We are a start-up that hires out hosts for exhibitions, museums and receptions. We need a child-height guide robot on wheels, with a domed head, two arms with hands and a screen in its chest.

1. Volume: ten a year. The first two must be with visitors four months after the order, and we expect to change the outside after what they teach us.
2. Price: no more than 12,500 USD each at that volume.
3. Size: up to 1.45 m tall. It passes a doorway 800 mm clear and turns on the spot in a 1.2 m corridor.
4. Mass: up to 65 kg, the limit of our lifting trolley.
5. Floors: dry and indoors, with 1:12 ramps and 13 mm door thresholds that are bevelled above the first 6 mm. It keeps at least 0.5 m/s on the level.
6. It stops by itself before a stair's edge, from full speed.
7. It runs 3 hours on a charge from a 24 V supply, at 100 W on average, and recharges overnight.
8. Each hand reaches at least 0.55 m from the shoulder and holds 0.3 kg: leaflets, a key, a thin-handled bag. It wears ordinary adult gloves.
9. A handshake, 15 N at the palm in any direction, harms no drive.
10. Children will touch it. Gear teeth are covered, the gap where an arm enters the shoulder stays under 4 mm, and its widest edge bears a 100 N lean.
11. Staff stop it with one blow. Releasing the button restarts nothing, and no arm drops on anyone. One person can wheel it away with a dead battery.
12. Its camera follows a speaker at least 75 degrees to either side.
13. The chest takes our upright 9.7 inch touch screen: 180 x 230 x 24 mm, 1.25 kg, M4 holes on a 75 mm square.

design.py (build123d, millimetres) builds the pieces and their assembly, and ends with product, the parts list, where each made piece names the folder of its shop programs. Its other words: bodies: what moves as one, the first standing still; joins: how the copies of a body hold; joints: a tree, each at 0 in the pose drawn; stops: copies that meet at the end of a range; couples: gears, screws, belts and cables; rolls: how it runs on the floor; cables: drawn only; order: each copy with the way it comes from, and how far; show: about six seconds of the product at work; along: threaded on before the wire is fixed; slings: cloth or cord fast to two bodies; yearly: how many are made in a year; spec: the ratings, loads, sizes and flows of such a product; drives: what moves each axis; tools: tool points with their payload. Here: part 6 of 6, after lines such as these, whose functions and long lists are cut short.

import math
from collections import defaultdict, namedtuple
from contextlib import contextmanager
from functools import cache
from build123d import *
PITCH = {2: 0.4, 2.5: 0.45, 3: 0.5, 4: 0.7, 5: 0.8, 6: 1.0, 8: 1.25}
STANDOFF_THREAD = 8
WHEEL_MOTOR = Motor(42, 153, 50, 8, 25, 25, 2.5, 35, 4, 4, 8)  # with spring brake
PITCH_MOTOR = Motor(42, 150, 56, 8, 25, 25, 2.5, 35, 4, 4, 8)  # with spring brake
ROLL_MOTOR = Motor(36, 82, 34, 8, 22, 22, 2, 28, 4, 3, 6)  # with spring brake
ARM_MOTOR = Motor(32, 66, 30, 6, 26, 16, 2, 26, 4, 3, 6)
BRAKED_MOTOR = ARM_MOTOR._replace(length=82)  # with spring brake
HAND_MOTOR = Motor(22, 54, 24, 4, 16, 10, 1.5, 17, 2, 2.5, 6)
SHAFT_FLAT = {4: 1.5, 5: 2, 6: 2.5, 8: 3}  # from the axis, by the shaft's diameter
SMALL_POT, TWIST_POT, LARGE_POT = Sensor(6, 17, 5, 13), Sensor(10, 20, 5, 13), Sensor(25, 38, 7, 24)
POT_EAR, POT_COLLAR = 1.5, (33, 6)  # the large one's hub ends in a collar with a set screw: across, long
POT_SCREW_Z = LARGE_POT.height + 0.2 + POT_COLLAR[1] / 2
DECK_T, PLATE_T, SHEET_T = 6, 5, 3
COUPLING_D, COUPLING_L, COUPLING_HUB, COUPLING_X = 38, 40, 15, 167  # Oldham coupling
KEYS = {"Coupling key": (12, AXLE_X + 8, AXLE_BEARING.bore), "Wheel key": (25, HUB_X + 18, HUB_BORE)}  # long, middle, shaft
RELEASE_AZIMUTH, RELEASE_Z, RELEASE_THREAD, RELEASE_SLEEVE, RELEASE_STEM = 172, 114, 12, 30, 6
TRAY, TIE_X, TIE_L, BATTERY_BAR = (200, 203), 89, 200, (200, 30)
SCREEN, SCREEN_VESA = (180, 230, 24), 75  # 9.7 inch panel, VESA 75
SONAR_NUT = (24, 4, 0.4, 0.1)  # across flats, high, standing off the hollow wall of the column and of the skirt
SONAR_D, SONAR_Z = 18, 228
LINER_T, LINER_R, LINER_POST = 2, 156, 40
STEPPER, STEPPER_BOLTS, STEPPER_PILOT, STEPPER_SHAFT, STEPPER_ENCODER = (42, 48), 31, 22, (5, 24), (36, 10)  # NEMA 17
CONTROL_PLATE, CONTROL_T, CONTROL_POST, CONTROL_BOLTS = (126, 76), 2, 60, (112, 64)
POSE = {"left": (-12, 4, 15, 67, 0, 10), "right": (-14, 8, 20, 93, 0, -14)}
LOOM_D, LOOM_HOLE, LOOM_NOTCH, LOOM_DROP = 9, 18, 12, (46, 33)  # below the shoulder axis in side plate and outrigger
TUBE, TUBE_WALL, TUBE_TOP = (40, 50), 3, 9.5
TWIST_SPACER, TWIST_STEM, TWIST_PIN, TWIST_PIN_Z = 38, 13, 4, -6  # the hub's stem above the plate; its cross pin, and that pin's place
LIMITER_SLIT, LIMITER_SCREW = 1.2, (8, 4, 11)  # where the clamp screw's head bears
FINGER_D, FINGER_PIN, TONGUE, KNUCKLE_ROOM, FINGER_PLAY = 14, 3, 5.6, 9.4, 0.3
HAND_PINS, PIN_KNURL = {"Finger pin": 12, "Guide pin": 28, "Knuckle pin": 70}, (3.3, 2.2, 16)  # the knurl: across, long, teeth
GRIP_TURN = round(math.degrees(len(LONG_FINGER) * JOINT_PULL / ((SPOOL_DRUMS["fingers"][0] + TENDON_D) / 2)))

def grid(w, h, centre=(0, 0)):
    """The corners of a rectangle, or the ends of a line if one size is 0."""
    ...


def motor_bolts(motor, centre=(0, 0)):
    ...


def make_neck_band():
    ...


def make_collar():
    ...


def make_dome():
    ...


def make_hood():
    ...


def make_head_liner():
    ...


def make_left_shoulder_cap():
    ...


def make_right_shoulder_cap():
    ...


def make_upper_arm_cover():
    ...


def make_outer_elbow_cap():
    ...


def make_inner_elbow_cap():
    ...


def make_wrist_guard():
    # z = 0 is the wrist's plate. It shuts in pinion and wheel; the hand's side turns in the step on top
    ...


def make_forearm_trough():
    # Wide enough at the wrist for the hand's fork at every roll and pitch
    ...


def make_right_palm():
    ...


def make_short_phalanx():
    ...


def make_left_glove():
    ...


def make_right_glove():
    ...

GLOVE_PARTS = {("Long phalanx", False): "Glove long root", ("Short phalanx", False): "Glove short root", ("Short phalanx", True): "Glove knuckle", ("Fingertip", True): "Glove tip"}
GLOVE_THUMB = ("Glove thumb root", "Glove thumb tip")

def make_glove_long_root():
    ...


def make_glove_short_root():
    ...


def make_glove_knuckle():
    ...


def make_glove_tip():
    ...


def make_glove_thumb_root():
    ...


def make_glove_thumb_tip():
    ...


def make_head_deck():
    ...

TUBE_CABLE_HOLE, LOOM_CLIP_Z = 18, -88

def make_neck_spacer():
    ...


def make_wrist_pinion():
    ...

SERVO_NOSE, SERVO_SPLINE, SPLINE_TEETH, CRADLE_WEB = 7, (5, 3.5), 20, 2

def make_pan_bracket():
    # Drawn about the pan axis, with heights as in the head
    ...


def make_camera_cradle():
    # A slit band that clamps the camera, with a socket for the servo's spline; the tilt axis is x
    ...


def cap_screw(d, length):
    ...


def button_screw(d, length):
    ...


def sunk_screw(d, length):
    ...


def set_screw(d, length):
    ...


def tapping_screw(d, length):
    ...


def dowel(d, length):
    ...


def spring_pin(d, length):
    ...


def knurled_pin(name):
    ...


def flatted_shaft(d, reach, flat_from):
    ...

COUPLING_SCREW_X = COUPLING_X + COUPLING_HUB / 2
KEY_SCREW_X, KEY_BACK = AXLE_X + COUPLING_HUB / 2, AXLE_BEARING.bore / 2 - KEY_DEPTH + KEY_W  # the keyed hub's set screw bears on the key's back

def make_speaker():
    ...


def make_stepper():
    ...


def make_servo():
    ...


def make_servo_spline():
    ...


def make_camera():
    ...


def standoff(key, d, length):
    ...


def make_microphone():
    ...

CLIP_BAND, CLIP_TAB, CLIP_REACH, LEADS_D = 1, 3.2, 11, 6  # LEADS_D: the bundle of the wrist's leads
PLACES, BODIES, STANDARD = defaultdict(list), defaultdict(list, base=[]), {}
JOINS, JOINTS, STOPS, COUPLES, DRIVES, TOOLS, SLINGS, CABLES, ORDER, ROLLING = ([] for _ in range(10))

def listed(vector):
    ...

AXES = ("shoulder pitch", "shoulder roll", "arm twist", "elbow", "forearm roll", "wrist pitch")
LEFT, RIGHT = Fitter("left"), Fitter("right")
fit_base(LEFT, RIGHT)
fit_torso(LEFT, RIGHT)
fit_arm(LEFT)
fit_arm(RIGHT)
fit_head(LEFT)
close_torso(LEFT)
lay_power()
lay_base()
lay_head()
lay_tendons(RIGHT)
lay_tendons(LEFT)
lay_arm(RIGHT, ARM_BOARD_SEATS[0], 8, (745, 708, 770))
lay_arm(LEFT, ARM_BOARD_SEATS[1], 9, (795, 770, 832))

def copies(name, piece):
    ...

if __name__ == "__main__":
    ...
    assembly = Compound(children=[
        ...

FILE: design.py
        *copies("Short phalanx", make_short_phalanx()),  # Short phalanx
        *copies("Guide pin", knurled_pin("Guide pin")),  # Guide pin
        *copies("Knuckle pin", knurled_pin("Knuckle pin")),  # Knuckle pin
        *copies("Left glove", make_left_glove()),  # Left glove
        *copies("Glove long root", make_glove_long_root()),  # Glove long root
        *copies("Glove tip", make_glove_tip()),  # Glove tip
        *copies("Glove knuckle", make_glove_knuckle()),  # Glove knuckle
        *copies("Glove short root", make_glove_short_root()),  # Glove short root
        *copies("Glove thumb root", make_glove_thumb_root()),  # Glove thumb root
        *copies("Glove thumb tip", make_glove_thumb_tip()),  # Glove thumb tip
        *copies("Wrist pinion", make_wrist_pinion()),  # Wrist pinion
        *copies("Wrist guard", make_wrist_guard()),  # Wrist guard
        *copies("Forearm trough", make_forearm_trough()),  # Forearm trough
        *copies("Outer elbow cap", make_outer_elbow_cap()),  # Outer elbow cap
        *copies("Inner elbow cap", make_inner_elbow_cap()),  # Inner elbow cap
        *copies("Upper arm cover", make_upper_arm_cover()),  # Upper arm cover
        *copies("Left shoulder cap", make_left_shoulder_cap()),  # Left shoulder cap
        *copies("Right palm", make_right_palm()),  # Right palm
        *copies("Right glove", make_right_glove()),  # Right glove
        *copies("Right shoulder cap", make_right_shoulder_cap()),  # Right shoulder cap
        *copies("Neck spacer", make_neck_spacer()),  # Neck spacer
        *copies("Neck band", make_neck_band()),  # Neck band
        *copies("Head deck", make_head_deck()),  # Head deck
        *copies("Speaker", make_speaker()),  # Speaker
        *copies("Microphone", make_microphone()),  # Microphone
        *copies("Pan stepper", make_stepper()),  # Pan stepper
        *copies("Pan stepper shaft", flatted_shaft(*STEPPER_SHAFT, 6)),  # Pan stepper shaft
        *copies("Pan bracket", make_pan_bracket()),  # Pan bracket
        *copies("Tilt servo", make_servo()),  # Tilt servo
        *copies("Tilt servo spline", make_servo_spline()),  # Tilt servo spline
        *copies("Camera cradle", make_camera_cradle()),  # Camera cradle
        *copies("Camera", make_camera()),  # Camera
        *copies("Liner post", standoff(5.5, 3, LINER_POST)),  # Liner post
        *copies("Head liner", make_head_liner()),  # Head liner
        *copies("Dome", make_dome()),  # Dome
        *copies("Hood", make_hood()),  # Hood
        *copies("Collar", make_collar()),  # Collar
        *copies("Button screw M2.5x8", button_screw(2.5, 8)),  # Button screw M2.5x8
        *copies("Button screw M3x5", button_screw(3, 5)),  # Button screw M3x5
        *copies("Button screw M3x6", button_screw(3, 6)),  # Button screw M3x6
        *copies("Button screw M3x8", button_screw(3, 8)),  # Button screw M3x8
        *copies("Button screw M3x10", button_screw(3, 10)),  # Button screw M3x10
        *copies("Button screw M3x20", button_screw(3, 20)),  # Button screw M3x20
        *copies("Button screw M3x25", button_screw(3, 25)),  # Button screw M3x25
        *copies("Button screw M4x6", button_screw(4, 6)),  # Button screw M4x6
        *copies("Button screw M4x8", button_screw(4, 8)),  # Button screw M4x8
        *copies("Button screw M4x10", button_screw(4, 10)),  # Button screw M4x10
        *copies("Button screw M4x12", button_screw(4, 12)),  # Button screw M4x12
        *copies("Button screw M4x25", button_screw(4, 25)),  # Button screw M4x25
        *copies("Cap screw M2x4", cap_screw(2, 4)),  # Cap screw M2x4
        *copies("Cap screw M2x6", cap_screw(2, 6)),  # Cap screw M2x6
        *copies("Cap screw M2x8", cap_screw(2, 8)),  # Cap screw M2x8
        *copies("Cap screw M3x8", cap_screw(3, 8)),  # Cap screw M3x8
        *copies("Cap screw M3x10", cap_screw(3, 10)),  # Cap screw M3x10
        *copies("Cap screw M3x12", cap_screw(3, 12)),  # Cap screw M3x12
        *copies("Cap screw M3x50", cap_screw(3, 50)),  # Cap screw M3x50
        *copies("Cap screw M4x12", cap_screw(4, 12)),  # Cap screw M4x12
        *copies("Cap screw M4x16", cap_screw(4, 16)),  # Cap screw M4x16
        *copies("Cap screw M4x55", cap_screw(4, 55)),  # Cap screw M4x55
        *copies("Cap screw M5x16", cap_screw(5, 16)),  # Cap screw M5x16
        *copies("Cap screw M6x16", cap_screw(6, 16)),  # Cap screw M6x16
        *copies("Cap screw M8x20", cap_screw(8, 20)),  # Cap screw M8x20
        *copies("Countersunk screw M3x8", sunk_screw(3, 8)),  # Countersunk screw M3x8
        *copies("Dowel 3x12", dowel(3, 12)),  # Dowel 3x12
        *copies("Dowel 3x10", dowel(3, 10)),  # Dowel 3x10
        *copies("Dowel 4x14", dowel(4, 14)),  # Dowel 4x14
        *copies("Dowel 5x14", dowel(5, 14)),  # Dowel 5x14
        *copies("Dowel 5x16", dowel(5, 16)),  # Dowel 5x16
        *copies("Spring pin 4x20", spring_pin(4, 20)),  # Spring pin 4x20
        *copies("Spring pin 5x35", spring_pin(5, 35)),  # Spring pin 5x35
        *copies("Spring pin 6x20", spring_pin(6, 20)),  # Spring pin 6x20
        *copies("Spring pin 6x40", spring_pin(6, 40)),  # Spring pin 6x40
        *copies("Set screw M3x4", set_screw(3, 4)),  # Set screw M3x4
        *copies("Set screw M3x6", set_screw(3, 6)),  # Set screw M3x6
        *copies("Set screw M3x10", set_screw(3, 10)),  # Set screw M3x10
        *copies("Set screw M4x8", set_screw(4, 8)),  # Set screw M4x8
        *copies("Set screw M4x12", set_screw(4, 12)),  # Set screw M4x12
        *copies("Tapping screw 2.2x6.5", tapping_screw(2.2, 6.5)),  # Tapping screw 2.2x6.5
        *copies("Tapping screw 2.2x9.5", tapping_screw(2.2, 9.5)),  # Tapping screw 2.2x9.5
        *copies("Tapping screw 2.9x9.5", tapping_screw(2.9, 9.5)),  # Tapping screw 2.9x9.5
        *copies("Tapping screw 2.9x13", tapping_screw(2.9, 13)),  # Tapping screw 2.9x13
    ])

ALUMINIUM, EXTRUDED, STEEL, TOUGH_STEEL, NYLON = "aluminium 6061-T6", "aluminium 6063-T6", "steel C45", "alloy steel 42CrMo4", "PA12"
WHITE, BLACK, PINK, GREY, CREAM = "#f1eee6 plastic", "#111112 plastic", "#c9778d plastic", "#55524e paint", "#e6dab8 plastic"


def made(material, finish, *names):
    return {name: {"folder": name.lower().replace(" ", "_"), "material": material, "finish": finish} for name in names}


def bought(what, material, finish, grams, *threads, **more):
    return {"bought": what, "material": material, "finish": finish, "grams": grams, **({"threads": list(threads)} if threads else {}), **more}


def thread(d, start, end, point=(0, 0), pitch=None, male=False):
    return {"male": male, "d": d, "pitch": pitch or PITCH[d], "from": listed((*point, start)), "to": listed((*point, end))}


def gearmotor(name, motor, what, grams):
    what = f"planetary DC gear motor {motor.d} mm, ball-bearing output, 24 V, {what}"
    return {name: bought(what, "steel", "zinc steel", grams, *[thread(motor.thread, 0, -motor.deep, p) for p in motor_bolts(motor)]),
            f"{name} shaft": bought(what, "steel", "bright steel", round(motor.shaft**2 * (motor.reach + 10) * 0.006))}


def ball_bearing(name, what, outer=None, inner=None):
    return {f"{name} {part} ring": bought(what, "bearing steel 100Cr6", "bright steel", grams) if grams else {"bought": what} for part, grams in (("outer", outer), ("inner", inner))}


def potentiometer(name, pot, grams, *rotor):
    what = f"hollow-shaft angle potentiometer 10 k, {pot.bore} mm bore, 5 V"
    return {name: bought(what, "PBT", "black plastic", grams), f"{name} rotor": bought(what, *rotor)}


def brass_post(d, length, key, grams):
    return bought(f"brass pillar, {length} long, {key} across flats, tapped M{d} at both ends", "brass", "brass", grams, thread(d, 0, STANDOFF_THREAD), thread(d, length, length - STANDOFF_THREAD))


CASTOR = "plate swivel castor with a 100 mm polyurethane wheel, 128 high"
ROLLER = "ball castor 15, press-in 24, steel ball, 50 kg"
WHEEL = "keyed drive wheel 200 x 50, foam-filled block-tread tyre, 14 mm bore"
STEPPER_NAME, SERVO_NAME = "stepper motor NEMA 17, 48 mm, 1.5 A, 0.5 N m, with absolute magnetic encoder", "micro servo 23 x 12, metal gears, 5 V, 0.3 N m"
WHEEL_DRIVE = gearmotor("Wheel motor", WHEEL_MOTOR, "60 W, 60 rpm, 5 N m, with spring brake (4 N m at the shaft, with release lever and its switch) and encoder", 900)

RELEASE = "twist-lock pull knob with Bowden cable, M12 panel sleeve, 400 long"
PANEL_THREAD = thread(22, 0, -13, pitch=1.5, male=True)
PIECES = {
    **made("ABS", WHITE, "Front shell", "Rear shell", "Hatch", "Collar"),
    **made("ABS", BLACK, "Chest panel", "Front base cover", "Rear base cover", "Neck band"),
    **made("ABS", PINK, "Hood", "Head liner"),
    **made("acrylic", "clear #d0708c plastic", "Dome"),
    **made(NYLON, GREY, "Left shoulder cap", "Right shoulder cap", "Upper arm cover", "Outer elbow cap", "Inner elbow cap", "Forearm trough"),
    **made(NYLON, "white plastic", "Shoulder boss", "Hatch lug", "Left palm", "Right palm", "Long phalanx", "Short phalanx", "Fingertip"),
    **made(NYLON, "black plastic", "Pan bracket", "Camera cradle", "Wrist guard"),
    **made("mild steel S235", "zinc steel", "Base plate"),
    **made(ALUMINIUM, "aluminium", "Roller leg", "Skirt rib", "Motor hanger", "Battery tray", "Battery bar", "Waist deck", "Top deck", "Side plate", "Screen plate", "Rear plate", "Control plate",
           "Head bracket", "Head deck", "Outrigger", "Yoke back", "Front cheek", "Rear cheek", "Fork top", "Fork side", "Inner fork side", "Forearm plate", "Wrist base", "Wrist motor plate",
           "Wrist sensor plate", "Hand side", "Hand plate", "Elbow block", "Bearing block", "Axle hanger", "Shoulder spacer", "Neck spacer", "Motor plate", "Spool",
           "Twist block", "Twist plate", "Pinion bridge"),
    **made(EXTRUDED, "aluminium", "Post", "Upper arm tube"),
    **made(STEEL, "bright steel", "Axle", "Wheel spacer", "Shoulder shaft", "Roll hub", "Twist hub", "Wrist shaft"),
    **made(TOUGH_STEEL, "bright steel", "Roll shaft", "Elbow shaft", "Shoulder pinion", "Pitch gear", "Roll gear", "Elbow pinion", "Elbow gear", "Wrist pinion", "Wrist gear"),
    **made("acetal (POM)", CREAM, "Wrist piece"),
    **made("FR4", "green", "Driver board", "Power board", "Wrist board"),
    **made(NYLON, "black plastic", "Sensor wedge"),
    **STANDARD,
    **WHEEL_DRIVE,
    "Release lever": bought(WHEEL_DRIVE["Wheel motor"]["bought"], "steel", "zinc steel", 18),
    "Release sleeve": bought(RELEASE, "steel", "zinc steel", 18, thread(RELEASE_THREAD, 0, -14, pitch=1, male=True)),
    "Release knob": bought(RELEASE, "steel", "black plastic", 20),
    "Slip coupling": bought("friction slip coupling 30 x 34, set to 6 N m; one clamp hub for a 6 mm flatted shaft, one 10 mm hub with a cross hole", "steel", "blackened steel", 110,
                            {"male": False, "d": 4, "pitch": PITCH[4], "from": [LIMITER_SCREW[0], -LIMITER_SLIT / 2, LIMITER_SCREW[2]], "to": [LIMITER_SCREW[0], -10, LIMITER_SCREW[2]]}),
    "Twist spacer": bought(f"aluminium round spacer M3 x {TWIST_SPACER}, plain, outside 6", "aluminium", "aluminium", 2.1),
    **gearmotor("Pitch motor", PITCH_MOTOR, "20 W, 30 rpm, 4 N m, with spring brake and encoder", 860),
    **gearmotor("Roll motor", ROLL_MOTOR, "16 W, 27 rpm, 3.8 N m, with spring brake and encoder", 340),
    **gearmotor("Arm motor", ARM_MOTOR, "10 W, 20 rpm, 3 N m, with encoder", 210),
    **gearmotor("Braked arm motor", BRAKED_MOTOR, "10 W, 20 rpm, 3 N m, with spring brake and encoder", 260),
    **gearmotor("Hand motor", HAND_MOTOR, "5 W, 36 rpm, 0.8 N m, with encoder", 80),
    **ball_bearing("Axle bearing", "BEARING 6202"),
    **ball_bearing("Roll bearing", "flanged ball bearing F6902-ZZ C3, 15 x 28 x 7", 12.5, 5.5),
    **ball_bearing("Pinion bearing", "flanged ball bearing F6801-ZZ C3, 12 x 21 x 5", 4.6, 2.2),
    **ball_bearing("Shoulder bearing", "flanged ball bearing F6805-2RS C3, 25 x 37 x 7", 16, 8),
    **ball_bearing("Hinge bearing", "flanged ball bearing F6800-ZZ C3, 10 x 19 x 5", 4.2, 2),
    **ball_bearing("Wrist bearing", "flanged ball bearing F686 C3, 6 x 13 x 3.5", 1.6, 0.6),
    **potentiometer("Shoulder sensor", LARGE_POT, 8, "steel", "bright steel", 24,
                    {"male": False, "d": 3, "pitch": PITCH[3], "from": [POT_COLLAR[0] / 2, 0, POT_SCREW_Z], "to": [LARGE_POT.bore / 2, 0, POT_SCREW_Z]}),
    **potentiometer("Joint sensor", SMALL_POT, 2, "acetal (POM)", "white plastic", 0.4),
    **potentiometer("Twist sensor", TWIST_POT, 3, "acetal (POM)", "white plastic", 0.5),
    "Wheel rim": bought(WHEEL, "aluminium", "black paint", 330),
    "Tyre": bought(WHEEL, "rubber", "black rubber", 720),
    "Tie rod": {"bought": f"ROD M6x{TIE_L}"},
    "Tie nut": {"bought": "ISO7040 M6"},
    "Castor nut": {"bought": "ISO7040 M8"},
    **{name: bought(f"parallel key DIN6885 A 5 x 5 x {length}, steel C45", STEEL, "bright steel", round(0.196 * (length - 1), 1)) for name, (length, _, _) in KEYS.items()},
    "Coupling": bought("Oldham coupling 38 x 40, 19 N m, for 1 mm and 1 degree of offset; one hub for an 8 mm flatted shaft, one 15 mm with keyway, each with a set screw", "aluminium", "aluminium", 95,
                       {"male": False, "d": 4, "pitch": PITCH[4], "from": [COUPLING_D / 2, 0, COUPLING_SCREW_X], "to": [SHAFT_FLAT[WHEEL_MOTOR.shaft], 0, COUPLING_SCREW_X]},
                       {"male": False, "d": 4, "pitch": PITCH[4], "from": [COUPLING_D / 2, 0, KEY_SCREW_X], "to": [KEY_BACK, 0, KEY_SCREW_X]}),
    "Roller cup": bought(ROLLER, "steel", "zinc steel", 35.4),
    "Roller ball": bought(ROLLER, "bearing steel", "chrome", 13.8),
    "Wheel washer": bought("heavy washer DIN 7349 M6, 17 x 3", "steel", "zinc steel", 4.6),
    "Shoulder circlip": bought("shaft circlip DIN 471 25 x 1.2, groove 23.9 x 1.3", "spring steel", "blackened spring steel", 1.8, flexible=True),
    "Hub circlip": bought("shaft circlip DIN 471 15 x 1, groove 14.3 x 1.1", "spring steel", "blackened spring steel", 0.7, flexible=True),
    "Shoulder shim": bought("shim ring 25 x 30, steel, from a set of 0.1 to 1 mm", "steel", "bright steel", 0.8),
    **{f"Bridge spacer {length}": bought(f"aluminium round spacer M3 x {length}, plain, outside 6", "aluminium", "aluminium", round(0.055 * length, 2)) for length in (12, 13)},
    "Castor plate": bought(CASTOR, "steel", "zinc steel", 295),
    "Castor fork": bought(CASTOR, "steel", "zinc steel", 304),
    "Castor wheel": bought(CASTOR, "polyurethane", "grey plastic", 198),
    "Battery": bought("sealed lead-acid battery 12 V 22 Ah, 181 x 77 x 167, M5 lugs", "ABS", "dark grey plastic", 6300),
    "Battery cushion": bought("self-adhesive sponge strip 3 x 2, EPDM, 680 long", "foam", "black rubber", 0.7),
    "Battery fuse": bought("covered blade fuse holder with a 25 A 32 V fuse", "PA6", "black plastic", 22),
    "Wheel driver": bought("cased driver for two brushed motors, 24 V, 2 x 10 A, with current limits, encoder inputs, an enable input, two separately fed brake outputs and USB", "aluminium", "black paint", 110),
    "Converter": bought("DC converter 24 V to 12 V, 10 A, 120 W, cuts out under 21 V", "aluminium", "aluminium", 280),
    "Contactor": bought("DC contactor 24 V coil, 50 A, with an auxiliary make contact", "PA6", "black plastic", 160),
    "Computer": bought("passively cooled box computer 12 V 25 W, with USB, video, microphone and 2 x 3 W speaker ports", "aluminium", "black paint", 950),
    "Screen": bought("open-frame touch screen 9.7 inch, 12 V 10 W, VESA 75", "steel", "#1c2028 plastic", 1250, *[thread(4, 0, 8, p) for p in grid(SCREEN_VESA, SCREEN_VESA)]),
    "Stop button": bought("latching mushroom stop button, 22 mm", "PA6", "red plastic", 35, PANEL_THREAD),
    "Key switch": bought("key switch, flush, two positions, maintained, 22 mm", "zinc", "chrome", 60, PANEL_THREAD),
    "Contact block": bought("holder with contact block 24 V 10 A, for 22 mm operators", "PA6", "black plastic", 35, thread(22, 0, -11, pitch=1.5)),
    "Charge socket": bought("DC panel socket 5.5 x 2.5, 30 V 5 A, M12", "brass", "nickel", 7, thread(12, 0, -14, pitch=1, male=True)),
    "Reset button": bought("panel push button 12 mm, momentary, flush, 36 V 2 A", "stainless steel 304", "stainless steel", 6, thread(12, 0, -12, pitch=1, male=True)),
    "Socket nut": bought("panel nut M12 x 1", "brass", "nickel", 1.2, thread(12, 0, 2.5, pitch=1)),
    "Sonar": bought("ultrasonic ranger M18, 5 V 15 mA, 0.1 to 2 m", "PBT", "black plastic", 14, thread(SONAR_D, 0, -20, pitch=1, male=True)),
    "Drop sensor": bought("infrared proximity switch M18, 5 V 25 mA, set between 0.03 and 0.8 m", "PBT", "black plastic", 14, thread(SONAR_D, 0, -20, pitch=1, male=True)),
    "Sonar nut": bought("panel nut M18 x 1, nylon", "PA6", "black plastic", 1.2, thread(SONAR_D, 0, SONAR_NUT[1], pitch=1)),
    "Speaker": bought("loudspeaker 40 mm square frame, 4 ohm 3 W", "steel", "black paint", 32),
    "Microphone": bought("electret microphone, 9.7 mm can, 2 V", "aluminium", "aluminium", 0.6),
    "Camera": bought("USB capsule camera 1280 x 720, 5 V 1 W", "ABS", "black plastic", 40),
    "Pan stepper": bought(STEPPER_NAME, "steel", "black paint", 350, *[thread(3, 0, -4.5, p) for p in grid(STEPPER_BOLTS, STEPPER_BOLTS)]),
    "Pan stepper shaft": bought(STEPPER_NAME, "steel", "bright steel", 5),
    "Tilt servo": bought(SERVO_NAME, "ABS", "black plastic", 13),
    "Tilt servo spline": bought(SERVO_NAME, "brass", "brass", 1.5, thread(2, SERVO_NOSE + SERVO_SPLINE[1], SERVO_NOSE + SERVO_SPLINE[1] - 5)),
    **{name: bought(f"steel pin {FINGER_PIN} x {length}, knurled at one end", "steel", "bright steel", round(length / 18, 1)) for name, length in HAND_PINS.items()},
    "Loom grip": bought(f"split rubber strain-relief grommet for a {LOOM_D} mm cable, {LOOM_HOLE} mm hole, {DECK_T} mm plate", "rubber", "black rubber", 2.4),
    "Loom grommet": bought(f"rubber cable grommet, {LOOM_HOLE} mm hole, {DECK_T} mm plate", "rubber", "black rubber", 1.5),
    "Lead grommet": bought(f"split rubber cable grommet, {TUBE_CABLE_HOLE} mm hole, {TUBE_WALL} mm wall", "rubber", "black rubber", 1.1),
    "Loom clip": bought(f"nylon cable clamp for {LOOM_D} mm, M3", "PA6", "black plastic", 0.5),
    "Lead clip": bought(f"nylon cable clamp for {LEADS_D} mm, M3", "PA6", "black plastic", 0.4),
    "Cable tie": bought("cable tie 2.5 x 100, nylon, 80 N", "PA6", "black plastic", 0.3, flexible=True),
    "Board spacer": bought("aluminium round spacer M3 x 6, plain, outside 6", "aluminium", "aluminium", 0.33),
    "Wrist board spacer": bought("round spacer M2 x 3, bore 2.2, outside 4, nylon", "PA6", "white plastic", 0.03),
    "Control post": brass_post(4, CONTROL_POST, 7, 19),
    "Liner post": brass_post(3, LINER_POST, 5.5, 8.2),
    **{f"{side} glove": bought("riding glove, adult", "fabric", "black fabric", 34) for side in ("Left", "Right")},
    **{name: bought("riding glove, adult", "fabric", "black fabric", 1) for name in (*GLOVE_PARTS.values(), *GLOVE_THUMB)},
}


def both_arms(**angles):
    """Moves of both arms, to angles that count from the hanging arm."""
    return {f"{side} {axis}": angles[key] - POSE[side][k] for side in POSE for k, axis in enumerate(AXES) if (key := axis.replace(" ", "_")) in angles}


def one_arm(side, **angles):
    return {joint: angle for joint, angle in both_arms(**angles).items() if joint.startswith(side)}


SHOW = [
    {"move": {"roll": 300, "head tilt": -15, **both_arms(shoulder_pitch=30, shoulder_roll=15, arm_twist=0, elbow=75, forearm_roll=-30, wrist_pitch=0)}, "seconds": 1.5},
    {"move": {"head pan": 50, **one_arm("right", shoulder_pitch=75, shoulder_roll=25, arm_twist=-30, elbow=100, forearm_roll=20, wrist_pitch=25),
              **one_arm("left", shoulder_pitch=50, shoulder_roll=55, arm_twist=-40, elbow=20, forearm_roll=0, wrist_pitch=-25)}, "seconds": 1.7},
    {"move": {"head pan": -50, "head tilt": 15, "left grip": GRIP_TURN, **one_arm("right", arm_twist=35, forearm_roll=0, wrist_pitch=-20)}, "seconds": 1.2},
    {"move": {"head pan": 0, "right grip": GRIP_TURN, **both_arms(shoulder_pitch=25, shoulder_roll=10, arm_twist=10, elbow=80, forearm_roll=0, wrist_pitch=10)}, "seconds": 1.3},
    {"move": {"roll": 0, "head tilt": 0, "left grip": 0, "right grip": 0, **{f"{side} {axis}": 0 for side in POSE for axis in AXES}}, "seconds": 1.5},
]

product = {
    "name": "Dome-headed guide robot",
    "yearly": 10,
    "pieces": PIECES,
    "bodies": dict(BODIES),
    "joins": JOINS,
    "joints": JOINTS,
    "stops": STOPS,
    "couples": COUPLES,
    "drives": DRIVES,
    "tools": TOOLS,
    "rolls": {"along": [0, -1, 0], "wheels": ROLLING},
    "slings": SLINGS,
    "cables": CABLES,
    "order": ORDER,
    "show": SHOW,
    "spec": {"grams": 62000, "volts": 24, "watts": 100, "run_hours": 3},
}
